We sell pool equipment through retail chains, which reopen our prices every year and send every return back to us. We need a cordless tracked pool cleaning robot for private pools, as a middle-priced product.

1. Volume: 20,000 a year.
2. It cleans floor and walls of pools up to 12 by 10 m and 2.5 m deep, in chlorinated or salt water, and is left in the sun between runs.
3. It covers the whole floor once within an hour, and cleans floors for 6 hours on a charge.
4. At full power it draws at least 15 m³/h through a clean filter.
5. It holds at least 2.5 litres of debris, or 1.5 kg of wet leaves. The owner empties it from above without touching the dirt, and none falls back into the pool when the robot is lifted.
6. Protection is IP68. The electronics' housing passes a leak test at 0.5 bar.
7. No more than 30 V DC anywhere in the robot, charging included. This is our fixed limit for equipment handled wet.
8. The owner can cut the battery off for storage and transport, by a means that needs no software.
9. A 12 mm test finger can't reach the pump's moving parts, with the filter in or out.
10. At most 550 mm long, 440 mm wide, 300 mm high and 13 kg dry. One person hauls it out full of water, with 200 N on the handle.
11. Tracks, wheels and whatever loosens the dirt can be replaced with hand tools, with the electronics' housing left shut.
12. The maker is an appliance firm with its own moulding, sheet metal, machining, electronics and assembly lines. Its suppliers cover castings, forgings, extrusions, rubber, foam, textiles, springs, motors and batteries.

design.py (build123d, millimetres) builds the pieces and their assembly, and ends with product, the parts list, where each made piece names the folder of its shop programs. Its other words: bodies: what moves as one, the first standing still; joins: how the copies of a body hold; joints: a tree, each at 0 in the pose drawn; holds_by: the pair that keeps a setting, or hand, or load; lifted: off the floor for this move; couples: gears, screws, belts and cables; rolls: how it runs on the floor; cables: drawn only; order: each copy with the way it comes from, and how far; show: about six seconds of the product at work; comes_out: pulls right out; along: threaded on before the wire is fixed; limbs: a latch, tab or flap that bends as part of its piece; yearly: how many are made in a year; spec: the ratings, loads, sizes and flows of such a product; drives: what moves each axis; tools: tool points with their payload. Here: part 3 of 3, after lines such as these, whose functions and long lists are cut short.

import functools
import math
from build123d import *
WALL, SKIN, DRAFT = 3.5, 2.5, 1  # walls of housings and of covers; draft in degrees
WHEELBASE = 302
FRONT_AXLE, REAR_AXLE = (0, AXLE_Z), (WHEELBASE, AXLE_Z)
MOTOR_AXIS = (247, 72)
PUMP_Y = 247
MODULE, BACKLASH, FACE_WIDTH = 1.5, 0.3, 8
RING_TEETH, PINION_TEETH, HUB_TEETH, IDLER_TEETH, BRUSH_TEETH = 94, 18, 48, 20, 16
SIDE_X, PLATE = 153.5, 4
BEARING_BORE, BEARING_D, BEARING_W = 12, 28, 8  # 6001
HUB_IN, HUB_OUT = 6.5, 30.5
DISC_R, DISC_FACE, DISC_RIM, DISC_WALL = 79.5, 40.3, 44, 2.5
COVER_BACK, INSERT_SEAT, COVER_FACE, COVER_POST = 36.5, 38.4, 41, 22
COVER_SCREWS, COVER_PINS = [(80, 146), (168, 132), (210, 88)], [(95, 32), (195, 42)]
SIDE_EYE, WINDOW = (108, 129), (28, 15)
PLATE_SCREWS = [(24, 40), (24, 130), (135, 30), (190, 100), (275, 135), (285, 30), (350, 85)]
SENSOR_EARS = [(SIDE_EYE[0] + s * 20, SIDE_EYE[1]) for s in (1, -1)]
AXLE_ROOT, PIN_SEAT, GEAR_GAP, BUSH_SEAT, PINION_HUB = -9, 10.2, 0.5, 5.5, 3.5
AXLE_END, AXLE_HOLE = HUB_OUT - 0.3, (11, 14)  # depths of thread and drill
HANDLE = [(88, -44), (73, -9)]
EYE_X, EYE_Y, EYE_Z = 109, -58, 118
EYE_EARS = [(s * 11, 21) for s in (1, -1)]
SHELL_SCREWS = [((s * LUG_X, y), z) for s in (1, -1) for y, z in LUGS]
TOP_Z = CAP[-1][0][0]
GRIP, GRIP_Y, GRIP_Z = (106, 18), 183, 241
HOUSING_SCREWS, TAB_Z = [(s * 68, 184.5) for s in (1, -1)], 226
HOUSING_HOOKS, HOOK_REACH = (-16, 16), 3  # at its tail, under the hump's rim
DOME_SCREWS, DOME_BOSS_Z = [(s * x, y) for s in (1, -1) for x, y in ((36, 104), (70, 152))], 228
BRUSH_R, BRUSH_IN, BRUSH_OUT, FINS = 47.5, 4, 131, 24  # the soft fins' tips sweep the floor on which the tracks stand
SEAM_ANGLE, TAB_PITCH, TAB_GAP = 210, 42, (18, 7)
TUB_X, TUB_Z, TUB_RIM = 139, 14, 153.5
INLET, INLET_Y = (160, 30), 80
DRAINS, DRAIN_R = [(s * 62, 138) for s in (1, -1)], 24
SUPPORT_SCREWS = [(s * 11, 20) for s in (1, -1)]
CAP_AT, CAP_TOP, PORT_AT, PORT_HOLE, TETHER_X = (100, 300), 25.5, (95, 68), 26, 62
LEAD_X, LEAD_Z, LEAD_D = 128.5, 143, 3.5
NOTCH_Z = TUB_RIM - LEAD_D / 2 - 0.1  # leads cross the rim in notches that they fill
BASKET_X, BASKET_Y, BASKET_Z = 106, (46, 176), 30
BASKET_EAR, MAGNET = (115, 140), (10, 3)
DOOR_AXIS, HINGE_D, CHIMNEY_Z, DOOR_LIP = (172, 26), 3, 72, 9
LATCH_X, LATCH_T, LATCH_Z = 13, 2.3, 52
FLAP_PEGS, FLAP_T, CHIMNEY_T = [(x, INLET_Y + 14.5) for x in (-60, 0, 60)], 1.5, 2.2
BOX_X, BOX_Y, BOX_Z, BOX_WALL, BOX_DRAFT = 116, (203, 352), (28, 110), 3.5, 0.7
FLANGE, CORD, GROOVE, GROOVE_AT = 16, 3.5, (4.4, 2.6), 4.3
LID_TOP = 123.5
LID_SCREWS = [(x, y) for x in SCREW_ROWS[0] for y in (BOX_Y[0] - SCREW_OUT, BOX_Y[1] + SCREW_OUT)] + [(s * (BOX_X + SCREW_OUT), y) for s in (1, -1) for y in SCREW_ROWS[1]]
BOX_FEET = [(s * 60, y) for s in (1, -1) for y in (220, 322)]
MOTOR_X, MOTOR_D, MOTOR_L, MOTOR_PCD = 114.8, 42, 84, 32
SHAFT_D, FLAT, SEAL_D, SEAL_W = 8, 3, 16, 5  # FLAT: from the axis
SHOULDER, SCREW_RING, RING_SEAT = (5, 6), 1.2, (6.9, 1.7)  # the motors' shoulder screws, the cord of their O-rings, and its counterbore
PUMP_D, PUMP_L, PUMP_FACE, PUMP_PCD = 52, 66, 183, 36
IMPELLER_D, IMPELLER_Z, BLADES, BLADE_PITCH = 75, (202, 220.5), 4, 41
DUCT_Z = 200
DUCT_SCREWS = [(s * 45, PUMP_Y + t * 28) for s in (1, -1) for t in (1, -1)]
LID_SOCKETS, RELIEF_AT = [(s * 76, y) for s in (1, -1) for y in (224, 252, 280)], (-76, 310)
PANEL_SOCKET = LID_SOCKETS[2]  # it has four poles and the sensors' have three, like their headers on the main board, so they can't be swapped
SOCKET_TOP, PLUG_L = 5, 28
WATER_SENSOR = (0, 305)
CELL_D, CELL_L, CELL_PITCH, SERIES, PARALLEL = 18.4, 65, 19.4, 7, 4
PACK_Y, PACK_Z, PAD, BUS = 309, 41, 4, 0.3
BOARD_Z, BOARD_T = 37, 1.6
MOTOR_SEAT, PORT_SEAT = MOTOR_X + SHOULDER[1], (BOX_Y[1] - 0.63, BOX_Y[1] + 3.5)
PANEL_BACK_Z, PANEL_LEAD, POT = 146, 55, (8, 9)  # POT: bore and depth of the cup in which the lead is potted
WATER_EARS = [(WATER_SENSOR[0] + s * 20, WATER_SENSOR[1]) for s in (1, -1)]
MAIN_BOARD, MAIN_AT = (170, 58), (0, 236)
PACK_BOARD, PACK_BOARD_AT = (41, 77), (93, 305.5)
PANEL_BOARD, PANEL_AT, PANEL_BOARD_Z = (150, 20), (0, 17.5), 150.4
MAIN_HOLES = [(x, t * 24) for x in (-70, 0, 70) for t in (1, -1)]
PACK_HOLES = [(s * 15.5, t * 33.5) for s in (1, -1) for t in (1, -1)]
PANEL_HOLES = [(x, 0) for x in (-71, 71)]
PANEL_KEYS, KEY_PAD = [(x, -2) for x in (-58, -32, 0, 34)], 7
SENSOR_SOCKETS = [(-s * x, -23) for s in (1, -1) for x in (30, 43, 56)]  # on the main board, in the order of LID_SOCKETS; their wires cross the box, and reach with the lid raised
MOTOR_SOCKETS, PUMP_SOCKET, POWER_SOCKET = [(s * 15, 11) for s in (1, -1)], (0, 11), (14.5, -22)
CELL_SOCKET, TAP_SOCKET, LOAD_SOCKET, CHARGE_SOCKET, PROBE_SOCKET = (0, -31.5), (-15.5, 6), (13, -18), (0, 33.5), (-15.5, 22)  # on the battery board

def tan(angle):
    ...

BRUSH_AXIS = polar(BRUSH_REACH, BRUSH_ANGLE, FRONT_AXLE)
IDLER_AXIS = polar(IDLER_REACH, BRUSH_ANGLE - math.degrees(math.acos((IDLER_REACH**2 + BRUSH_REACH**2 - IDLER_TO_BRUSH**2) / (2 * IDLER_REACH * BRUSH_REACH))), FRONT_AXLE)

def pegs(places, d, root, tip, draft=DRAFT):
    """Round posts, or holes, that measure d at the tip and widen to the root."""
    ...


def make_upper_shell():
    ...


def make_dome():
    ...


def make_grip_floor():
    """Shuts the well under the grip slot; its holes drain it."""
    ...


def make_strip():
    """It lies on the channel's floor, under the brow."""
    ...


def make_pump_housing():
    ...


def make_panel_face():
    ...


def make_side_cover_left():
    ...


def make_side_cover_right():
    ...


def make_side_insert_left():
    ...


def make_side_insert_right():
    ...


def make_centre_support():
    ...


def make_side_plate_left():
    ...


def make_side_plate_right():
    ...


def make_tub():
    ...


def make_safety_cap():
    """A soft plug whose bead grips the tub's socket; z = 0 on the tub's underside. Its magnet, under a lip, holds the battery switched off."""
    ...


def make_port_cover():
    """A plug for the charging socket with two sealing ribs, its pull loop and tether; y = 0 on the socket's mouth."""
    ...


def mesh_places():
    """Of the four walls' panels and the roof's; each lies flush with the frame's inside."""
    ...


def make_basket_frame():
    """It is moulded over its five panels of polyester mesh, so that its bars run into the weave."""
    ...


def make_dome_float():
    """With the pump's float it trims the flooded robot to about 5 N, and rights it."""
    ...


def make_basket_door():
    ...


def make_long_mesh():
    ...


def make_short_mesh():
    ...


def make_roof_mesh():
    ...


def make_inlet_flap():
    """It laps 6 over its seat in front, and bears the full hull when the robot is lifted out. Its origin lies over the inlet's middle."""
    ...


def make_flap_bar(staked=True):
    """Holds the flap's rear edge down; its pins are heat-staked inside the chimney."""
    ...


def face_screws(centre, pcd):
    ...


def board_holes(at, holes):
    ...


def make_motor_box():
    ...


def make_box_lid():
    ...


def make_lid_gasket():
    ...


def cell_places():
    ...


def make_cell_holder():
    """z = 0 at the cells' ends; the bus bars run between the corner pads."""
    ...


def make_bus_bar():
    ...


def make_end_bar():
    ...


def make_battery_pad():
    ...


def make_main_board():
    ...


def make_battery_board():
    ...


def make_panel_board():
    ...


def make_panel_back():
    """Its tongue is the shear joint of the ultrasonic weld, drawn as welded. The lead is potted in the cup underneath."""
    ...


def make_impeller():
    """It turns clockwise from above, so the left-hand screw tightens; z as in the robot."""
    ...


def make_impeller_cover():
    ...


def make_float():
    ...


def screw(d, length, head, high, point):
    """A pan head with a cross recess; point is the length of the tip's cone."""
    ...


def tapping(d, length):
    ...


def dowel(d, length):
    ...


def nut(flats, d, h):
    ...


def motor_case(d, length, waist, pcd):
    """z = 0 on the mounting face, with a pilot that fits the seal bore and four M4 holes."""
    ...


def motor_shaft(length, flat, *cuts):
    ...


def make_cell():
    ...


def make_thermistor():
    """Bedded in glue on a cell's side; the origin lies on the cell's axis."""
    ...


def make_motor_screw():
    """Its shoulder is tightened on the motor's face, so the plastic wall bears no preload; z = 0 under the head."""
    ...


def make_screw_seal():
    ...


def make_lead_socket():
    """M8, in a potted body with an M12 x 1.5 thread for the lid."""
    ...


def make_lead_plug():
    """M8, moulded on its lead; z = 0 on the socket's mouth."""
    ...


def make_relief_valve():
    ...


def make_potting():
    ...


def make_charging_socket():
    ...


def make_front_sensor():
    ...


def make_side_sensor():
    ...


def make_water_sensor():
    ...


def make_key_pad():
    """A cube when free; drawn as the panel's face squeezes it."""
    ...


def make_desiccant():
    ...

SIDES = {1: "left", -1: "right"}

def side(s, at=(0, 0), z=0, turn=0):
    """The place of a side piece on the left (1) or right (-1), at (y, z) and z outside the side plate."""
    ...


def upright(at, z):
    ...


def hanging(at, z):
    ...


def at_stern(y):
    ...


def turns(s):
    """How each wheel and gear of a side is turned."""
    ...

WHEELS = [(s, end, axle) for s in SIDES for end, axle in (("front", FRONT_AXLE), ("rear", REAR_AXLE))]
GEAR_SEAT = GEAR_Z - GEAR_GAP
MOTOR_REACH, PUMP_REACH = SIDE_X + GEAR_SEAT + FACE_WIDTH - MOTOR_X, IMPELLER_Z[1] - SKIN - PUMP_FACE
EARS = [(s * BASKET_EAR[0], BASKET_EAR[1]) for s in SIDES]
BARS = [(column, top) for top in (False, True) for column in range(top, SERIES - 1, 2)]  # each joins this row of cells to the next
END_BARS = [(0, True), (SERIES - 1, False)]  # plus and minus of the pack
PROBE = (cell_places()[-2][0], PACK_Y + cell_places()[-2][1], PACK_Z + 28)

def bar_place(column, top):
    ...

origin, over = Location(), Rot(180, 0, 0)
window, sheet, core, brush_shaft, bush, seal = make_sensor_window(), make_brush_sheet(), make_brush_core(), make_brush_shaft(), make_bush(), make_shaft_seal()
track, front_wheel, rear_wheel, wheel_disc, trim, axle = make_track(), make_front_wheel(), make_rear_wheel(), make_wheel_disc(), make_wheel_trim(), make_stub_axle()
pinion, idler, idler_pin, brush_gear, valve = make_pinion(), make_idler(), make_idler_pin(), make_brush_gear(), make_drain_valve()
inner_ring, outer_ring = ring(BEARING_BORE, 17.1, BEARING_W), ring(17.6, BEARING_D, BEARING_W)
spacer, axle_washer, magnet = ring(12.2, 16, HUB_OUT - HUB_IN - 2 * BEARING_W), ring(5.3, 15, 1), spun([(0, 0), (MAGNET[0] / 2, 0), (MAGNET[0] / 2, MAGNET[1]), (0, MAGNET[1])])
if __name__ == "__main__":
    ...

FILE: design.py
    gearmotor, motor_out = motor_case(MOTOR_D, MOTOR_L, 38, MOTOR_PCD), motor_shaft(MOTOR_REACH, FACE_WIDTH + PINION_HUB)
    cell, holder, bus_bar, end_bar, foam_pad = make_cell(), make_cell_holder(), make_bus_bar(), make_end_bar(), make_battery_pad()
    lead_socket, lead_plug, locknut, motor_screw, screw_seal = make_lead_socket(), make_lead_plug(), nut(17, 12, 5), make_motor_screw(), make_screw_seal()
    front_sensor, side_sensor, hinge_pin = make_front_sensor(), make_side_sensor(), dowel(HINGE_D, 12)
    meshes, key_pad = [make_long_mesh(), make_short_mesh()], make_key_pad()
    long_screw, short_screw, board_screw, panel_screw = tapping(3.5, 13), tapping(3.5, 9.5), tapping(2.9, 8), tapping(2.2, 6.5)
    m4, m5 = screw(4, 12, 8, 3.1, 0.9), screw(5, 10, 9.5, 3.7, 1.2)
    bearings = [side(s, at, z) for s, _, at in WHEELS for z in (HUB_IN, HUB_OUT - BEARING_W)]
    motor_seats = [side(s, at, MOTOR_SEAT - SIDE_X) for s in SIDES for at in face_screws(MOTOR_AXIS, MOTOR_PCD)] + [upright(at, PUMP_FACE + SHOULDER[1]) for at in face_screws((0, PUMP_Y), PUMP_PCD)]
    *walls, roof = mesh_places()
    assembly = Compound(children=[
        origin * make_tub(),  # Tub-1
        origin * make_upper_shell(),  # Upper shell-1
        origin * make_pump_housing(),  # Pump housing-1
        origin * make_panel_face(),  # Panel face-1
        upright(PANEL_AT, PANEL_BOARD_Z) * make_panel_board(),  # Panel board-1
        upright(PANEL_AT, PANEL_BACK_Z) * make_panel_back(),  # Panel back-1
        Pos(PANEL_AT[0] + PANEL_LEAD, PANEL_AT[1], PANEL_BACK_Z - 1.8) * make_potting(),  # Potting-1
        *[upright(at, PANEL_BOARD_Z + BOARD_T) * key_pad for at in board_holes(PANEL_AT, PANEL_KEYS)],  # Key pad
        *[hanging(at, PANEL_BOARD_Z) * panel_screw for at in board_holes(PANEL_AT, PANEL_HOLES)],  # Panel screw
        *[hanging(at, z - WALL) * long_screw for at, z in SHELL_SCREWS],  # Shell screw
        *[upright(at, TAB_Z + SKIN) * long_screw for at in HOUSING_SCREWS],  # Housing screw
        *[Pos(s * EYE_X, EYE_Y, EYE_Z + 1.5) * Rot(90, 0, 0) * window for s in SIDES],  # Sensor window
        *[side(s, SIDE_EYE, COVER_FACE - 1.2) * window for s in SIDES],  # Sensor window
        *[Pos(s * EYE_X, EYE_Y, EYE_Z) * front_sensor for s in SIDES],  # Front sensor
        *[side(s, SIDE_EYE, COVER_POST) * side_sensor for s in SIDES],  # Side sensor
        upright(WATER_SENSOR, LID_TOP + 8) * make_water_sensor(),  # Water sensor-1
        *[hanging((s * EYE_X + u, EYE_Y + v), EYE_Z + 9 - SKIN) * short_screw for s in SIDES for u, v in EYE_EARS],  # Sensor screw
        *[side(s, at, COVER_POST + SKIN) * short_screw for s in SIDES for at in SENSOR_EARS],  # Sensor screw
        *[upright(at, LID_TOP + 8 + SKIN) * short_screw for at in WATER_EARS],  # Sensor screw
        *[upright(at, TUB_Z) * valve for at in DRAINS],  # Drain valve
        upright(CAP_AT, TUB_Z) * make_safety_cap(),  # Safety cap-1
        *[upright(at, z) * magnet for z in (BASKET_Z - MAGNET[1], BASKET_Z) for at in EARS],  # Magnet
        upright(CAP_AT, CAP_TOP - 0.6 - MAGNET[1]) * magnet,  # Magnet-5
        Pos(PORT_AT[0], PORT_SEAT[1] + 4, PORT_AT[1]) * make_port_cover(),  # Port cover-1
        side(1) * make_side_plate_left(),  # Side plate left-1
        side(-1) * make_side_plate_right(),  # Side plate right-1
        *[side(s, at) * long_screw for s in SIDES for at in PLATE_SCREWS],  # Plate screw
        side(1) * make_side_cover_left(),  # Side cover left-1
        side(-1) * make_side_cover_right(),  # Side cover right-1
        *[side(s, at, COVER_POST + SKIN) * long_screw for s in SIDES for at in COVER_SCREWS],  # Cover screw
        side(1) * make_side_insert_left(),  # Side insert left-1
        side(-1) * make_side_insert_right(),  # Side insert right-1
        *[side(s, (0 if s > 0 else WHEELBASE, 0)) * track for s in SIDES],  # Track
        *[side(s, FRONT_AXLE, 0, turns(s)["front"]) * front_wheel for s in SIDES],  # Front wheel
        *[side(s, REAR_AXLE, 0, turns(s)["rear"]) * rear_wheel for s in SIDES],  # Rear wheel
        *[side(s, at, 0, turns(s)[end]) * wheel_disc for s, end, at in WHEELS],  # Wheel disc
        *[side(s, at, DISC_FACE, turns(s)[end]) * trim for s, end, at in WHEELS],  # Wheel trim
        *[side(s, at) * axle for s, _, at in WHEELS],  # Stub axle
        *[place * inner_ring for place in bearings],  # Bearing inner ring
        *[place * outer_ring for place in bearings],  # Bearing outer ring
        *[side(s, at, HUB_IN + BEARING_W) * spacer for s, _, at in WHEELS],  # Bearing spacer
        *[side(s, at, HUB_OUT) * axle_washer for s, _, at in WHEELS],  # Axle washer
        *[side(s, at, HUB_OUT + 1) * m5 for s, _, at in WHEELS],  # Axle screw
        *[side(s, MOTOR_AXIS, GEAR_SEAT, turns(s)["pinion"]) * pinion for s in SIDES],  # Pinion
        *[side(s, IDLER_AXIS, GEAR_SEAT, turns(s)["idler"]) * idler for s in SIDES],  # Idler
        *[side(s, IDLER_AXIS, PIN_SEAT) * idler_pin for s in SIDES],  # Idler pin
        *[side(s, BRUSH_AXIS, GEAR_SEAT, turns(s)["brush"]) * brush_gear for s in SIDES],  # Brush gear
        *[side(s, BRUSH_AXIS, BRUSH_OUT - SIDE_X, turns(s)["brush"]) * brush_shaft for s in SIDES],  # Brush shaft
        *[side(s, BRUSH_AXIS, x - SIDE_X, SEAM_ANGLE) * flip * core for s in SIDES for x, flip in ((BRUSH_IN, origin), (BRUSH_OUT, over))],  # Brush core
        *[side(s, BRUSH_AXIS, (BRUSH_IN + BRUSH_OUT) / 2 - SIDE_X, SEAM_ANGLE) * sheet for s in SIDES],  # Brush sheet

        *[side(s, at, z) * flip * bush for s in SIDES for at, z, flip in ((BRUSH_AXIS, BRUSH_IN - SIDE_X, over), (BRUSH_AXIS, -PLATE, over), (MOTOR_AXIS, BUSH_SEAT, origin))],  # Bush
        Plane.YZ.location * make_centre_support(),  # Centre support-1
        side(1, BRUSH_AXIS, -SIDE_X - 20) * dowel(SHAFT_D, 40),  # Brush pin-1
        *[hanging(at, TUB_Z - 3.5) * long_screw for at in SUPPORT_SCREWS],  # Support screw
        origin * make_motor_box(),  # Motor box-1
        origin * make_box_lid(),  # Box lid-1
        Pos(0, sum(BOX_Y) / 2, BOX_Z[1] - GROOVE[1] + CORD / 2) * make_lid_gasket(),  # Lid gasket-1
        *[upright(at, BOX_Z[1] + 3.5) * long_screw for at in LID_SCREWS],  # Lid screw
        *[hanging(at, TUB_Z) * long_screw for at in BOX_FEET],  # Box screw
        *[side(s, MOTOR_AXIS, MOTOR_X - SIDE_X) * gearmotor for s in SIDES],  # Gearmotor
        *[side(s, MOTOR_AXIS, MOTOR_X - SIDE_X, turns(s)["pinion"]) * motor_out for s in SIDES],  # Gearmotor shaft
        upright((0, PUMP_Y), PUMP_FACE) * motor_case(PUMP_D, PUMP_L, 8, PUMP_PCD),  # Pump motor-1
        upright((0, PUMP_Y), PUMP_FACE) * motor_shaft(PUMP_REACH, 14.5, *pegs([(0, 0)], 4, PUMP_REACH, PUMP_REACH - 12, 0)),  # Pump motor shaft-1
        *[side(s, MOTOR_AXIS, MOTOR_X + 2 + k * SEAL_W - SIDE_X) * seal for s in SIDES for k in (0, 1)],  # Shaft seal
        *[upright((0, PUMP_Y), PUMP_FACE + 2 + k * SEAL_W) * seal for k in (0, 1)],  # Shaft seal
        *[place * Pos(0, 0, SCREW_RING / 2 - RING_SEAT[1]) * screw_seal for place in motor_seats],  # Screw seal
        *[place * motor_screw for place in motor_seats],  # Motor screw
        *[upright(at, LID_TOP) * lead_socket for at in LID_SOCKETS if at != PANEL_SOCKET],  # Lead socket
        *[upright(at, LID_TOP + SOCKET_TOP) * lead_plug for at in LID_SOCKETS if at != PANEL_SOCKET],  # Lead plug
        upright(PANEL_SOCKET, LID_TOP) * make_lead_socket(),  # Panel socket-1
        upright(PANEL_SOCKET, LID_TOP + SOCKET_TOP) * make_lead_plug(),  # Panel plug-1
        upright(RELIEF_AT, LID_TOP) * make_relief_valve(),  # Relief valve-1
        *[upright(at, LID_TOP - BOX_WALL - 5) * locknut for at in [*LID_SOCKETS, RELIEF_AT]],  # Gland nut
        at_stern(PORT_SEAT[1]) * make_charging_socket(),  # Charging socket-1
        at_stern(PORT_SEAT[0] - 3) * nut(19, 16, 3),  # Socket nut-1
        upright(MAIN_AT, BOARD_Z) * make_main_board(),  # Main board-1
        upright(PACK_BOARD_AT, BOARD_Z) * make_battery_board(),  # Battery board-1
        *[upright(at, BOARD_Z + BOARD_T) * board_screw for at in board_holes(MAIN_AT, MAIN_HOLES) + board_holes(PACK_BOARD_AT, PACK_HOLES)],  # Board screw
        *[(hanging((x, PACK_Y + y), PACK_Z + CELL_L) if k // PARALLEL % 2 else upright((x, PACK_Y + y), PACK_Z)) * cell for k, (x, y) in enumerate(cell_places())],  # Cell
        Pos(*PROBE) * make_thermistor(),  # Thermistor-1
        *[place * holder for place in (upright((0, PACK_Y), PACK_Z), hanging((0, PACK_Y), PACK_Z + CELL_L))],  # Cell holder
        *[bar_place(column + 0.5, top) * bus_bar for column, top in BARS],  # Bus bar
        *[bar_place(column, top) * end_bar for column, top in END_BARS],  # End bar
        *[upright((0, PACK_Y), z) * foam_pad for z in (PACK_Z - 1.5 - PAD, PACK_Z + CELL_L + 1.5)],  # Battery pad
        Pos(-93, 305, BOX_Z[0] + BOX_WALL) * make_desiccant(),  # Desiccant-1
        Pos(0, PUMP_Y) * make_impeller(),  # Impeller-1
        upright((0, PUMP_Y), IMPELLER_Z[1]) * m4,  # Impeller screw-1
        Pos(0, PUMP_Y) * make_impeller_cover(),  # Impeller cover-1
        *[upright(at, DUCT_Z + SKIN) * long_screw for at in DUCT_SCREWS],  # Duct screw
        origin * make_float(),  # Float-1
        origin * make_dome(),  # Dome-1
        Pos(0, 0, GRIP_Z) * make_grip_floor(),  # Grip floor-1
        origin * make_dome_float(),  # Dome float-1
        origin * make_strip(),  # Strip-1
        origin * make_basket_frame(),  # Basket frame-1
        *[hanging(at, DOME_BOSS_Z - SKIN) * long_screw for at in DOME_SCREWS],  # Dome screw
        *[place * meshes[0] for place in walls[::2]],  # Long mesh
        *[place * meshes[1] for place in walls[1::2]],  # Short mesh
        roof * make_roof_mesh(),  # Roof mesh-1
        origin * make_basket_door(),  # Basket door-1
        *[side(s, DOOR_AXIS, BASKET_X - 12 - SIDE_X) * hinge_pin for s in SIDES],  # Hinge pin
        Pos(0, INLET_Y, CHIMNEY_Z) * make_inlet_flap(),  # Inlet flap-1
        Pos(0, FLAP_PEGS[0][1], CHIMNEY_Z + FLAP_T) * make_flap_bar(),  # Flap bar-1
    ])


# The product

UP, DOWN, AFT = [0, 0, 1], [0, 0, -1], [0, 1, 0]
LEAD_TOP = LID_TOP + SOCKET_TOP + PLUG_L + 15  # the leads arch over their plugs, inside the hump


def copies(name, first, last=None):
    return [f"{name}-{k}" for k in range(first, (last or first) + 1)]


def put(names, way=None, travel=40, **more):
    return {"put": [names] if isinstance(names, str) else names, **({"from": way, "travel": travel} if way else {}), **more}


def made(name, material, finish, **more):
    return {name: {"folder": name.lower().replace(" ", "_"), "material": material, "finish": finish, **more}}


def thread(male, d, pitch, z0, z1, at=(0, 0)):
    return {"male": male, "d": d, "pitch": pitch, "from": [*at, z0], "to": [*at, z1]}


def stainless(name):
    return {"bought": name, "material": "stainless steel 316", "finish": "stainless steel"}


def lead(d, corners, finish="black rubber"):
    """A cable on the frame along straight runs, with bends of over three diameters' radius."""
    points = [Vector(c) for c in corners]
    ways = [(b - a).normalized() for a, b in zip(points, points[1:])]
    through = [(points[0], ways[0])]
    for corner, before_it, after_it in zip(points[1:], ways, ways[1:]):
        reach = 3.2 * d * tan(before_it.get_angle(after_it) / 2)
        through += [(corner - before_it * reach, before_it), (corner + after_it * reach, after_it)]
    return {"d": d, "finish": finish, "through": [["frame", [round(v, 2) for v in at], [round(v, 3) for v in way]] for at, way in through + [(points[-1], ways[-1])]]}


def on_board(board, socket, z=BOARD_Z + BOARD_T):
    return board[0] + socket[0], board[1] + socket[1], z


def pigtail(k):
    """From socket k of the lid over the gearmotors, across the box, to the main board."""
    (x, y), (u, v, _) = LID_SOCKETS[k], on_board(MAIN_AT, SENSOR_SOCKETS[k])
    high = (104, 101, 98)[k % 3] if x > 0 else (107, 104, 101)[k % 3]
    lane = v + (4 + 3 * (k % 3) if x > 0 else 14 + 3 * (k % 3))
    dodge = [(x * 0.9, 262, high)] if k % 3 == 2 else []
    return lead(2.2, [(x, y, LID_TOP - 9), (x, y, high), *dodge, (x / 2, lane, high), (u * 0.4, lane, high), (u, v, high - 8), on_board(MAIN_AT, SENSOR_SOCKETS[k])], "grey rubber")


def from_plug(k, onward):
    """From plug k on the lid, up and on."""
    return lead(LEAD_D, [(*LID_SOCKETS[k], LID_TOP + SOCKET_TOP + PLUG_L), (*LID_SOCKETS[k], LEAD_TOP), *onward])


def bar_tab(column, top):
    x, _, z = bar_place(column, top).position
    return x, PACK_Y - (PARALLEL - 1) * CELL_PITCH / 2 - 11, z + BUS / 2


def to_battery_board(d, column, top, socket, spread, finish):
    x, y, z = bar_tab(column, top)
    u, v, _ = end = on_board(PACK_BOARD_AT, socket)
    if top:
        return lead(d, [(x, y, z), (x, y - 9, z), (u, y - 9, z - 6), (u, v + spread, z - 6), (u, v + spread, end[2])], finish)
    return lead(d, [(x, y, z), (x, y - 9, z + 5), (u, y - 9, z + 7), (u, v + spread - 2, z + 14), (u, v + spread, end[2])], finish)


def side_steps(k, s):
    """One side, from the plate outwards."""
    name, out, inside = SIDES[s], [s, 0, 0], [-s, 0, 0]
    steps = [{"group": f"plate {name}", "steps": [put(f"Side plate {name}-1"), put(copies("Stub axle", 2 * k + 1, 2 * k + 2), inside, 50), put(f"Bush-{3 * k + 2}", inside, 20), put(f"Bush-{3 * k + 3}", out, 20)]},
             put(f"@plate {name}", out, 60), put(copies("Plate screw", 7 * k + 1, 7 * k + 7), out), put(f"Side sensor-{k + 1}", out), put(copies("Sensor screw", 5 + 2 * k, 6 + 2 * k), out), put(f"Lead plug-{2 * k + 1}", UP, 15),
             put([f"Pinion-{k + 1}", f"Brush gear-{k + 1}"], out), put(f"Idler-{k + 1}", out), put(f"Idler pin-{k + 1}", out)]
    for n, end in ((2 * k + 1, "Front"), (2 * k + 2, "Rear")):
        rings = lambda j: [f"Bearing inner ring-{j}", f"Bearing outer ring-{j}"]
        steps += [{"group": f"wheel {n}", "steps": [put(f"{end} wheel-{k + 1}"), put(rings(2 * n - 1), inside, 20), put(f"Bearing spacer-{n}", out), put(rings(2 * n), out, 20)]},
                  put(f"@wheel {n}", out, 50), put(f"Axle washer-{n}", out), put(f"Axle screw-{n}", out)]
    steps += [put(f"Track-{k + 1}", in_place="wound"),  # rolled on over the wheels by hand, stretching
              put(f"Side cover {name}-1", out), put(copies("Cover screw", 3 * k + 1, 3 * k + 3), out), put(f"Side insert {name}-1", out), put(f"Sensor window-{k + 3}", out)]
    for n in (2 * k + 1, 2 * k + 2):
        steps += [put(f"Wheel disc-{n}", out), put(f"Wheel trim-{n}", out, 25)]
    return steps


def brush_steps(k, s):
    return [{"group": f"brush {k + 1}", "steps": [put(f"Brush core-{2 * k + 1}"), put(f"Bush-{3 * k + 1}", [-s, 0, 0], 20), put(f"Brush core-{2 * k + 2}", [s, 0, 0], 20), put(f"Brush shaft-{k + 1}", [s, 0, 0]), put(f"Brush sheet-{k + 1}", in_place="wound")]},
            put(f"@brush {k + 1}", [s, 0, 0], 160)]


def motor_steps(k, way, move):
    """Motor k goes in from inside; its O-rings, screws and both seals follow from outside."""
    return [move, put(copies("Screw seal", 4 * k + 1, 4 * k + 4), way, 20), put(copies("Motor screw", 4 * k + 1, 4 * k + 4), way, 20), put(f"Shaft seal-{2 * k + 1}", way, 65), put(f"Shaft seal-{2 * k + 2}", way, 65)]


def wheel_parts(n):
    return [f"Wheel disc-{n}", f"Wheel trim-{n}", *copies("Bearing outer ring", 2 * n - 1, 2 * n)]


def hinge(name, at, axis=(1, 0, 0), on="frame", **more):
    return {"name": name, "type": "hinge", "on": on, "moves": name, "at": list(at), "axis": list(axis), **more}


GEARMOTOR = "brushless planetary gear motor 42 mm, 24 V 10 W, 27:1, 120 rpm, 0.65 N m, Hall sensors; front plate and long stainless shaft to order"
PUMP_MOTOR = "brushless pump motor 52 mm, 24 V 70 W, 2600 rpm, 0.25 N m, ball bearings, Hall sensors, stainless shaft with a left-hand thread"
WHITE, BLACK, GREY, NATURAL, POM = "#e9ebec plastic", "#101012 plastic", "#2b2d30 plastic", "#e6e2d6 plastic", "acetal (POM)"
BOTH = list(enumerate(SIDES))
POLES = {"Lead": 3, "Panel": 4}  # of the M8 plugs and sockets of the sensors' leads, and of the panel's
MESHES = [*copies("Long mesh", 1, 2), *copies("Short mesh", 1, 2), "Roof mesh-1"]

product = {
    "name": "Cordless tracked pool cleaning robot",
    "yearly": 20000,
    "pieces": {
        **made("Tub", "ABS", GREY), **made("Upper shell", "ASA", WHITE), **made("Pump housing", "ASA", BLACK), **made("Dome", "ASA", BLACK),
        **made("Strip", "PC", "#f0591c plastic"), **made("Panel face", "PC", "#101012 translucent plastic"), **made("Panel back", "PC", BLACK), **made("Sensor window", "PC", "#17141a plastic"),
        **{k: v for name in SIDES.values() for k, v in {**made(f"Side plate {name}", "PP-GF30", GREY), **made(f"Side cover {name}", "ASA", WHITE), **made(f"Side insert {name}", "PC", BLACK)}.items()},
        **made("Track", "rubber EPDM", "black rubber"), **made("Front wheel", POM, GREY), **made("Rear wheel", POM, GREY), **made("Wheel disc", "ASA", WHITE), **made("Wheel trim", "ASA", BLACK),
        **made("Stub axle", "stainless steel 316", "stainless steel", threads=[thread(False, 5, 0.8, AXLE_END, AXLE_END - AXLE_HOLE[0])]),
        **made("Idler pin", "stainless steel 316", "stainless steel"), **made("Brush shaft", "stainless steel 316", "stainless steel"),
        **made("Pinion", POM, NATURAL), **made("Idler", POM, NATURAL), **made("Brush gear", POM, NATURAL),
        **made("Brush core", POM, BLACK), **made("Brush sheet", "TPE", "black rubber"), **made("Centre support", POM, BLACK),
        **made("Drain valve", "silicone", "grey rubber"), **made("Safety cap", "TPE", "red rubber"), **made("Port cover", "silicone", "black rubber"),
        **made("Motor box", "PC-ABS V0", BLACK), **made("Box lid", "PC-ABS V0", BLACK), **made("Lid gasket", "silicone", "red rubber"),
        **made("Cell holder", "PC-ABS V0", BLACK), **made("Bus bar", "steel DC01", "nickel"), **made("End bar", "steel DC01", "nickel"), **made("Battery pad", "foam", "dark grey"),
        **made("Main board", "FR4", "green"), **made("Battery board", "FR4", "green"), **made("Panel board", "FR4", "green"),
        **made("Impeller", "PA6-GF30", "#d9b65c plastic"), **made("Impeller cover", "ABS", BLACK), **made("Float", "foam", "white"), **made("Dome float", "foam", "white"), **made("Grip floor", "ASA", BLACK),
        **made("Basket frame", "ABS", "#55595e plastic"), **made("Basket door", "ABS", "#55595e plastic"), **made("Long mesh", "fabric", "white"), **made("Short mesh", "fabric", "white"), **made("Roof mesh", "fabric", "white"), **made("Inlet flap", "silicone", "grey rubber"), **made("Flap bar", "ABS", GREY, set=True),
        "Gearmotor": {"bought": GEARMOTOR, "material": "steel", "finish": "zinc steel", "grams": 520, "threads": [thread(False, 4, 0.7, 0, -9, at) for at in face_screws((0, 0), MOTOR_PCD)]},
        "Gearmotor shaft": {**stainless(GEARMOTOR), "grams": 30},
        "Pump motor": {"bought": PUMP_MOTOR, "material": "steel", "finish": "blackened steel", "grams": 680, "threads": [thread(False, 4, 0.7, 0, -9, at) for at in face_screws((0, 0), PUMP_PCD)]},
        "Pump motor shaft": {**stainless(PUMP_MOTOR), "grams": 25, "threads": [thread(False, 4, 0.7, PUMP_REACH, PUMP_REACH - 12)]},
        "Cell": {"bought": "lithium-ion cell 18650, 3.6 V 3.0 Ah, nickel-plated steel can", "material": "steel", "finish": "#3f8fd0 plastic", "grams": 46},
        "Thermistor": {"bought": "NTC thermistor 10k, epoxy bead", "material": "PC", "finish": "black plastic", "grams": 0.3},
        "Front sensor": {"bought": "infrared distance sensor, potted IP68, 5 V 20 mA, flat ears, lead with M8 plug", "material": "PC", "finish": BLACK, "grams": 12},
        "Side sensor": {"bought": "infrared distance sensor, potted IP68, 5 V 20 mA, side ears, lead with M8 plug", "material": "PC", "finish": BLACK, "grams": 12},
        "Water sensor": {"bought": "water presence sensor, two electrodes, potted IP68, 5 V 5 mA, lead with M8 plug", "material": "PC", "finish": BLACK, "grams": 9},
        "Bearing inner ring": {"bought": "BEARING 6001", "material": POM, "finish": NATURAL, "grams": 3},  # the sizes of 6001, but with plastic races and glass balls
        "Bearing outer ring": {"bought": "BEARING 6001", "material": POM, "finish": NATURAL, "grams": 4},
        "Bearing spacer": stainless("spacer sleeve 12.2 x 16 x 8, A4"),
        "Bush": {"bought": "flanged plain bush 8 x 10 x 10, flange 15, plastic", "material": POM, "finish": "dark grey plastic", "grams": 0.55},
        "Shaft seal": {"bought": "rotary shaft seal 8 x 16 x 5, FKM, stainless spring", "material": "rubber FKM", "finish": "brown rubber", "grams": 1.5},
        "Screw seal": {"bought": "ORING 5x1.2", "material": "rubber EPDM", "finish": "black rubber"},
        "Axle washer": stainless("large washer ISO7093 M5, 15 x 1, A4"),
        **{f"{name} socket": {"bought": f"keyed panel socket M8, {poles} poles, 30 V 3 A, IP68, potted, M12 x 1.5 panel thread with its O-ring, 250 mm wires with a JST PH plug of {poles} poles", "material": "PA6", "finish": "black plastic", "grams": 6,
                              "threads": [thread(True, 12, 1.5, 0, -9), thread(False, 8, 1, SOCKET_TOP, -2)]} for name, poles in POLES.items()},
        **{f"{name} plug": {"bought": f"keyed plug M8, {poles} poles, 30 V 3 A, IP68, moulded on its lead", "material": "PA6", "finish": "black plastic", "grams": 5, "threads": [thread(True, 8, 1, 0, -6)]} for name, poles in POLES.items()},
        "Relief valve": {"bought": "pressure relief valve M12 x 1.5 for battery boxes, opens outwards at 0.3 bar, IP68, with its O-ring", "material": "PA6", "finish": "light grey plastic", "grams": 3, "threads": [thread(True, 12, 1.5, 0, -9)]},
        "Potting": {"bought": "polyurethane potting resin, two-part", "material": "polyurethane", "finish": "black plastic", "grams": 0.5},
        "Gland nut": {"bought": "locknut M12 x 1.5, nylon", "material": "PA6", "finish": "light grey plastic", "grams": 1, "threads": [thread(False, 12, 1.5, 0, 5)]},
        "Charging socket": {"bought": "keyed charging socket, 2 poles, 30 V 4 A, IP68, M16 x 1.5 panel thread, with its O-ring", "material": "brass, nickel plated", "finish": "nickel", "grams": 20, "threads": [thread(True, 16, 1.5, 0, -13)]},
        "Socket nut": {"bought": "panel nut M16 x 1.5", "material": "brass, nickel plated", "finish": "nickel", "grams": 3, "threads": [thread(False, 16, 1.5, 0, 3)]},
        "Magnet": {"bought": "MAGNET 10x3", "finish": "black plastic"},  # bought with a plastic coat against the water
        "Key pad": {"bought": "conductive foam pad 7 x 7 x 7 for touch keys, self-adhesive", "material": "foam", "finish": "dark grey", "grams": 0.1},
        "Desiccant": {"bought": "silica gel bag 15 g", "material": "fabric", "finish": "#c9a878 paper", "grams": 15},
        "Brush pin": stainless("knurled pin 8 x 40, knurl in the middle, plain ground ends, A4"), "Hinge pin": stainless("knurled pin 3 x 12, knurl at one end, A4"),
        **{f"{name} screw": stainless("TAPPING 3.5x13") for name in ("Shell", "Housing", "Plate", "Cover", "Support", "Lid", "Box", "Duct", "Dome")},
        "Sensor screw": stainless("TAPPING 3.5x9.5"), "Board screw": stainless("TAPPING 2.9x8"), "Panel screw": stainless("TAPPING 2.2x6.5"),
        "Axle screw": stainless("ISO7045 M5x10"),  # bought with a locking patch
        "Motor screw": {**stainless("shoulder screw 5 x 6, M4, locking patch, A4"), "threads": [thread(True, 4, 0.7, -SHOULDER[1], -SHOULDER[1] - 8)]},
        "Impeller screw": {**stainless("pan head screw M4 x 12, left-hand thread, locking patch, A4"), "threads": [thread(True, 4, 0.7, 0, -12)]},
    },
    "bodies": {
        "frame": ["Tub-1"],
        **{name: parts for k, s in BOTH for name, parts in {
            f"{SIDES[s]} drive": [f"Rear wheel-{k + 1}", *wheel_parts(2 * k + 2)],
            f"{SIDES[s]} front wheel": [f"Front wheel-{k + 1}", *wheel_parts(2 * k + 1)],
            f"{SIDES[s]} pinion": [f"Pinion-{k + 1}", f"Gearmotor shaft-{k + 1}"],
            f"{SIDES[s]} idler": [f"Idler-{k + 1}"],
            f"{SIDES[s]} brush": [f"Brush shaft-{k + 1}", f"Brush gear-{k + 1}", f"Brush sheet-{k + 1}", f"Bush-{3 * k + 1}", *copies("Brush core", 2 * k + 1, 2 * k + 2)]}.items()},
        "impeller": ["Impeller-1", "Impeller screw-1", "Pump motor shaft-1"],
        "basket": ["Basket frame-1", "Dome-1", "Grip floor-1", "Dome float-1", "Strip-1", *copies("Dome screw", 1, 4), *MESHES, *copies("Magnet", 3, 4)],
        "door": ["Basket door-1", "Inlet flap-1", "Flap bar-1", *copies("Hinge pin", 1, 2)],
        "safety cap": ["Safety cap-1", "Magnet-5"],
    },
    "joins": [
        ["Panel face-1", "Upper shell-1", "glue"], ["Panel back-1", "Panel face-1", "weld"], ["Strip-1", "Dome-1", "glue"],
        ["Grip floor-1", "Dome-1", "glue"], ["Dome float-1", "Basket frame-1", "press"], *[[name, "Panel board-1", "glue"] for name in copies("Key pad", 1, len(PANEL_KEYS))],
        ["Float-1", "Impeller cover-1", "press"], ["Desiccant-1", "Motor box-1", "glue"], ["Port cover-1", "Charging socket-1", "press"], ["Brush pin-1", "Centre support-1", "press"],
        ["Potting-1", "Panel back-1", "glue"], *[["Basket frame-1", name, "overmould"] for name in MESHES], ["Flap bar-1", "Basket door-1", "stake"], ["Magnet-5", "Safety cap-1", "press"],
        ["Thermistor-1", f"Cell-{SERIES * PARALLEL - 1}", "glue"], ["Battery pad-1", "Cell holder-1", "glue"], ["Battery pad-2", "Cell holder-2", "glue"],
        *[join for k, s in BOTH for n in [k + 1] for join in (
            [f"Sensor window-{n}", "Upper shell-1", "glue"], [f"Sensor window-{n + 2}", f"Side insert {SIDES[s]}-1", "glue"], [f"Side insert {SIDES[s]}-1", f"Side cover {SIDES[s]}-1", "snap"],
            [f"Drain valve-{n}", "Tub-1", "snap"], [f"Magnet-{n}", "Tub-1", "glue"], [f"Magnet-{n + 2}", "Basket frame-1", "glue"], [f"Hinge pin-{n}", "Basket door-1", "press"],
            [f"Pinion-{n}", f"Gearmotor shaft-{n}", "press"], [f"Brush gear-{n}", f"Brush shaft-{n}", "press"], [f"Brush shaft-{n}", f"Brush core-{2 * n}", "press"],
            [f"Brush core-{2 * n - 1}", f"Brush core-{2 * n}", "weld"], [f"Bush-{3 * k + 1}", f"Brush core-{2 * n - 1}", "press"],
            *([part, f"Side plate {SIDES[s]}-1", "press"] for part in (f"Idler pin-{n}", *copies("Bush", 3 * k + 2, 3 * k + 3), *copies("Stub axle", 2 * n - 1, 2 * n))))],
        *[join for n, (s, end, _) in enumerate(WHEELS, 1) for wheel in [f"{end.capitalize()} wheel-{(n + 1) // 2}"] for join in (
            [f"Wheel trim-{n}", f"Wheel disc-{n}", "snap"], [f"Wheel disc-{n}", wheel, "snap"], *([name, wheel, "press"] for name in copies("Bearing outer ring", 2 * n - 1, 2 * n)))],
        *[[f"Shaft seal-{n}", "Motor box-1" if n < 5 else "Box lid-1", "press"] for n in range(1, 7)],
        *[[f"Bus bar-{n}", cell, "weld"] for n, (column, _) in enumerate(BARS, 1) for cell in copies("Cell", column * PARALLEL + 1, (column + 2) * PARALLEL)],
        *[[f"End bar-{n}", cell, "weld"] for n, (column, _) in enumerate(END_BARS, 1) for cell in copies("Cell", column * PARALLEL + 1, (column + 1) * PARALLEL)],
    ],
    "joints": [
        *[hinge(f"{SIDES[s]} {name}", (s * x, *at)) for s in SIDES for name, x, at in (
            ("drive", SIDE_X + 18, REAR_AXLE), ("front wheel", SIDE_X + 18, FRONT_AXLE), ("pinion", SIDE_X, MOTOR_AXIS), ("idler", SIDE_X + 13, IDLER_AXIS), ("brush", SIDE_X, BRUSH_AXIS))],
        hinge("impeller", (0, PUMP_Y, PUMP_FACE), UP),
        {"name": "basket", "type": "slide", "on": "frame", "moves": "basket", "at": [0, sum(BASKET_Y) / 2, BASKET_Z], "axis": UP, "range": [0, 280], "comes_out": True, "holds_by": ["Magnet-3", "Magnet-1"]},
        hinge("door", (0, *DOOR_AXIS), on="basket", range=[0, 90], after={"basket": 280, "latch": 4}, holds_by=["Basket door-1", "Basket frame-1"]),  # the latch holds it shut; open, it hangs by its weight
        {"name": "safety cap", "type": "slide", "on": "frame", "moves": "safety cap", "at": [*CAP_AT, TUB_Z], "axis": DOWN, "range": [0, 30], "comes_out": True, "lifted": True,
         "holds_by": ["Safety cap-1", "Tub-1"]},
    ],
    "limbs": [{"name": "latch", "of": "Basket door-1", "box": [[-LATCH_X - 1, BASKET_Y[0] - 6, BASKET_Z + 1], [LATCH_X + 1, BASKET_Y[0], LATCH_Z + 12]], "at": [0, BASKET_Y[0] - 1, BASKET_Z + 1], "axis": [1, 0, 0], "range": [0, 4]},
              {"name": "flap", "of": "Inlet flap-1", "box": [[-85, -20, -1], [85, 10, FLAP_T + 1]], "at": [0, INLET_Y + 10, CHIMNEY_Z + FLAP_T], "axis": [-1, 0, 0], "range": [0, 70]}],
    "couples": [couple for k, s in BOTH for name, n in [(SIDES[s], k + 1)] for couple in (
        {"follows": f"{name} pinion", "drive": f"{name} drive", "ratio": RING_TEETH / PINION_TEETH, "between": [f"Pinion-{n}", f"Rear wheel-{n}"]},
        {"follows": f"{name} front wheel", "drive": f"{name} drive", "between": [f"Front wheel-{n}", f"Rear wheel-{n}"], "belt": f"Track-{n}"},
        {"follows": f"{name} idler", "drive": f"{name} front wheel", "ratio": -HUB_TEETH / IDLER_TEETH, "between": [f"Idler-{n}", f"Front wheel-{n}"]},
        {"follows": f"{name} brush", "drive": f"{name} idler", "ratio": -IDLER_TEETH / BRUSH_TEETH, "between": [f"Brush gear-{n}", f"Idler-{n}"]})],
    "drives": [*[{"joint": f"{SIDES[s]} drive", "by": [f"Gearmotor-{k + 1}", f"Gearmotor shaft-{k + 1}"], "rated": 3, "peak": 6, "speed": 138} for k, s in BOTH],
               {"joint": "impeller", "by": ["Pump motor-1", "Pump motor shaft-1"], "rated": 0.25, "peak": 0.4, "speed": 15600}],
    "rolls": {"along": [0, -1, 0], "wheels": [[f"{SIDES[s]} drive", f"Rear wheel-{k + 1}"] for k, s in BOTH], "driven_by": "left drive"},  # each wheel is driven, and rolls on the inside of its track, which runs round
    "tools": [{"on": "Basket door-1", "at": [0, 130, BASKET_Z], "payload_kg": 1.5}],  # a basket of wet leaves
    # Supply: 7 x 4 cells give 25.2 V, 12 Ah. End bars and six taps go to the battery board, which watches the cells and their
    #   temperature and switches the pack. The safety cap's magnet opens its reed switch, which breaks the gate drive of both
    #   transistors, with no firmware: drives and charge are cut, as they are by a broken reed.
    # Rails: 25.2 V, 6 A peak, through a 10 A fuse, battery board to main board; 29.4 V, 2.4 A, charging socket to battery board;
    #   5 V, 0.5 A from the main board's step-down converter to the sensors, whose signals are divided down to 3.3 V;
    #   3.3 V, 0.3 A for controller and gyroscope, and through a resettable fuse for the panel.
    # Gearmotors (1 A peak): one three-phase bridge each on the main board; pump motor (3.3 A a phase): three half bridges there.
    #   One cable each carries the phases and the Hall sensors' wires; the pump's lies in a loop, and reaches with the lid raised.
    # Four infrared sensors, the water sensor and the panel with its keys: each has a lead with a sealed plug and a socket in the lid,
    #   whose wires are plugged into the main board. So the box is shut and tested by itself, and stays shut when a sensor is changed.
    "cables": [
        *[lead(4.5, [(s * (MOTOR_X - MOTOR_L), *MOTOR_AXIS), on_board(MAIN_AT, MOTOR_SOCKETS[k], MOTOR_AXIS[1]), on_board(MAIN_AT, MOTOR_SOCKETS[k])]) for k, s in BOTH],
        lead(4.5, [(0, PUMP_Y + 12, PUMP_FACE - PUMP_L), (0, PUMP_Y + 12, 86), (0, 210, 86), (0, 210, 56), on_board(MAIN_AT, PUMP_SOCKET, 56), on_board(MAIN_AT, PUMP_SOCKET)]),
        lead(4, [on_board(PACK_BOARD_AT, LOAD_SOCKET), on_board(PACK_BOARD_AT, LOAD_SOCKET, 97), (70, 238, 97), on_board(MAIN_AT, POWER_SOCKET, 97), on_board(MAIN_AT, POWER_SOCKET)], "red rubber"),
        lead(3, [(PORT_AT[0], PORT_SEAT[1] - 17, PORT_AT[1]), (PORT_AT[0], 322, PORT_AT[1]), on_board(PACK_BOARD_AT, CHARGE_SOCKET, 48), on_board(PACK_BOARD_AT, CHARGE_SOCKET)], "red rubber"),
        *[to_battery_board(2.2, column, top, (CELL_SOCKET[0] + (2 if top else -2), CELL_SOCKET[1]), 0, "red rubber" if top else "black rubber") for column, top in END_BARS],
        *[to_battery_board(1.2, column, top, TAP_SOCKET, 5 - 2 * column, "white rubber") for column, top in BARS],  # pin 1 takes the bar next to the pack's minus
        lead(1.2, [(PROBE[0] + CELL_D / 2 + 1.6, PROBE[1], PROBE[2] + 5), on_board(PACK_BOARD_AT, PROBE_SOCKET, PROBE[2] + 5), on_board(PACK_BOARD_AT, PROBE_SOCKET)]),
        *map(pigtail, range(len(LID_SOCKETS))),
        *[from_plug(3 * k, [(s * 99, 218, LEAD_TOP), (s * 103, 216, 147), (s * 125, 200, 147), (s * 125, 150, 147), (s * 125, SIDE_EYE[0] + 22, NOTCH_Z), (s * 125, SIDE_EYE[0], NOTCH_Z), (s * 147, SIDE_EYE[0], NOTCH_Z),
                            (s * 166, *SIDE_EYE), (s * (SIDE_X + COVER_POST - 2), *SIDE_EYE)]) for k, s in BOTH],
        *[from_plug(3 * k + 1, [(s * 100, 250, LEAD_TOP), (s * 106, 248, LEAD_Z - 4), (s * LEAD_X, 228, LEAD_Z - 4), (s * LEAD_X, 32, LEAD_Z - 4), (s * LEAD_X, 12, NOTCH_Z), (s * LEAD_X, -15.2, NOTCH_Z),
                                (s * EYE_X, -19, EYE_Z + 1.5), (s * EYE_X, EYE_Y + 28, EYE_Z + 1.5)]) for k, s in BOTH],
        from_plug(2, [(99, 274, LEAD_TOP), (108, 271, LEAD_Z + 1), (LEAD_X, 252, LEAD_Z), (LEAD_X, 36, LEAD_Z), (108, PANEL_AT[1], 122), (PANEL_LEAD, PANEL_AT[1], 122), (PANEL_LEAD, PANEL_AT[1], PANEL_BOARD_Z)]),
        from_plug(5, [(*WATER_SENSOR, LEAD_TOP), (*WATER_SENSOR, LID_TOP + 16)]),
    ],
    "order": [
        put("Tub-1"), put(copies("Drain valve", 1, 2), DOWN, 15), put(copies("Magnet", 1, 2), UP, 140),
        {"group": "box", "steps": [
            put("Motor box-1"), put(["Main board-1", "Battery board-1", "Desiccant-1"], UP, 90), put(copies("Board screw", 1, len(MAIN_HOLES + PACK_HOLES)), UP, 90), put("Charging socket-1", AFT), put("Socket nut-1", path=[[0, -20, 0], [0, 0, 70]]),
            *[step for k, s in BOTH for step in motor_steps(k, [s, 0, 0], put([f"Gearmotor-{k + 1}", f"Gearmotor shaft-{k + 1}"], path=[[-s * (MOTOR_REACH + 1), 0, 0], [0, 0, 70]]))],
            {"group": "pack", "steps": [put("Cell holder-1"), put(copies("Cell", 1, SERIES * PARALLEL), UP, 20), put("Cell holder-2", UP, 20),
                                        put([*copies("Bus bar", 1, 3), "End bar-2"], DOWN, 10), put([*copies("Bus bar", 4, 6), "End bar-1"], UP, 10), put("Battery pad-1", DOWN, 10), put("Battery pad-2", UP, 10), put("Thermistor-1", [1, 0, 0], 10)]},
            put("@pack", UP, 90), put("Lid gasket-1", UP, 10),
            {"group": "lid", "steps": [put("Box lid-1"), put([*copies("Lead socket", 1, 5), "Panel socket-1", "Relief valve-1"], UP), put(copies("Gland nut", 1, 7), DOWN, 20), *motor_steps(2, UP, put(["Pump motor-1", "Pump motor shaft-1"], DOWN, 115)),
                                       put("Water sensor-1", UP), put(copies("Sensor screw", 9, 10), UP), put("Lead plug-5", UP, 15)]},
            put("@lid", UP), put(copies("Lid screw", 1, len(LID_SCREWS)), UP)]},
        put("@box", UP, 150), put(copies("Box screw", 1, 4), DOWN, 20),
        {"group": "support", "steps": [put("Centre support-1"), put("Brush pin-1", [1, 0, 0])]}, put("@support", DOWN, 70), put(copies("Support screw", 1, 2), DOWN, 20),
        *[step for k, s in BOTH for step in brush_steps(k, s)],
        *[step for k, s in BOTH for step in side_steps(k, s)],
        {"group": "keys", "steps": [put("Panel board-1"), put(copies("Key pad", 1, len(PANEL_KEYS)), UP, 10)]},
        {"group": "panel", "steps": [put("Panel face-1"), put("@keys", DOWN, 20), put(copies("Panel screw", 1, 2), DOWN, 15), put("Panel back-1", DOWN, 15), put("Potting-1", in_place="poured")]},
        {"group": "shell", "steps": [put("Upper shell-1"), put("@panel", UP), put(copies("Sensor window", 1, 2), [0, -1, 0]), put(copies("Front sensor", 1, 2), DOWN, 90), put(copies("Sensor screw", 1, 4), DOWN, 90)]},
        put(["Lead plug-2", "Lead plug-4", "Panel plug-1"], UP, 15), put("@shell", UP, 190), put(copies("Shell screw", 1, len(SHELL_SCREWS)), DOWN, 140),
        put("Impeller-1", UP, 60), put("Impeller screw-1", UP), put("Impeller cover-1", UP, 60), put(copies("Duct screw", 1, 4), UP, 70), put("Float-1", UP, 60), put("Pump housing-1", path=[[0, -HOOK_REACH - 0.5, 0], [0, 0, 40]]), put(copies("Housing screw", 1, 2), UP, 50),
        {"group": "basket", "steps": [
            put(MESHES), put("Basket frame-1", UP, 140),  # in the mould
            put(copies("Magnet", 3, 4), DOWN, 15),
            put("Dome float-1", UP, 70), {"group": "dome", "steps": [put("Dome-1"), put("Grip floor-1", DOWN, 50), put("Strip-1", [0, -1, 0], 70)]}, put("@dome", UP, 80), put(copies("Dome screw", 1, 4), DOWN, 210),
            {"group": "door", "steps": [put("Basket door-1"), put("Inlet flap-1", UP, 10), put("Flap bar-1", UP, 15)]}, put("@door", DOWN, 60), put("Hinge pin-1", [1, 0, 0], 20), put("Hinge pin-2", [-1, 0, 0], 20)]},
        put("@basket", UP, 250), put("Port cover-1", AFT),
        {"group": "cap", "steps": [put("Safety cap-1"), put("Magnet-5", UP, 10)]}, put("@cap", DOWN, 20),
    ],
    "show": [{"move": {"left drive": 360, "right drive": 360, "impeller": -3600, "flap": 60}, "seconds": 3, "steady": True},
             {"move": {"left drive": 240, "right drive": 240, "impeller": -5040}, "seconds": 1.2, "steady": True},
             {"move": {"flap": 0}, "seconds": 0.2}, {"move": {"basket": 280}, "seconds": 1.2}, {"move": {"latch": 4}, "seconds": 0.2}, {"move": {"door": 70}, "seconds": 0.8}],
    "spec": {"size": [395, 495, 265], "grams": 11400,
             "volts": 25.2, "watts": 44, "ip": 68, "run_hours": 6,  # mean power and endurance on the floor
             "loads": [{"on": "Upper shell-1", "newtons": 200, "way": [0, -1, 0], "at": [0, HANDLE[0][1], 130]},  # hauled out by its handle, full of water
                       {"in": "Motor box-1", "bar": 0.5}],  # the leak test's pressure, which acts from outside, as does that of 2.5 m of water, half as high
             "flows": [{"of": "water", "bar": 0.08, "in": [0, INLET_Y, TUB_Z + 4], "out": [12, PUMP_Y + 10, TOP_Z - 8], "open": {"flap": 70}}]},
}
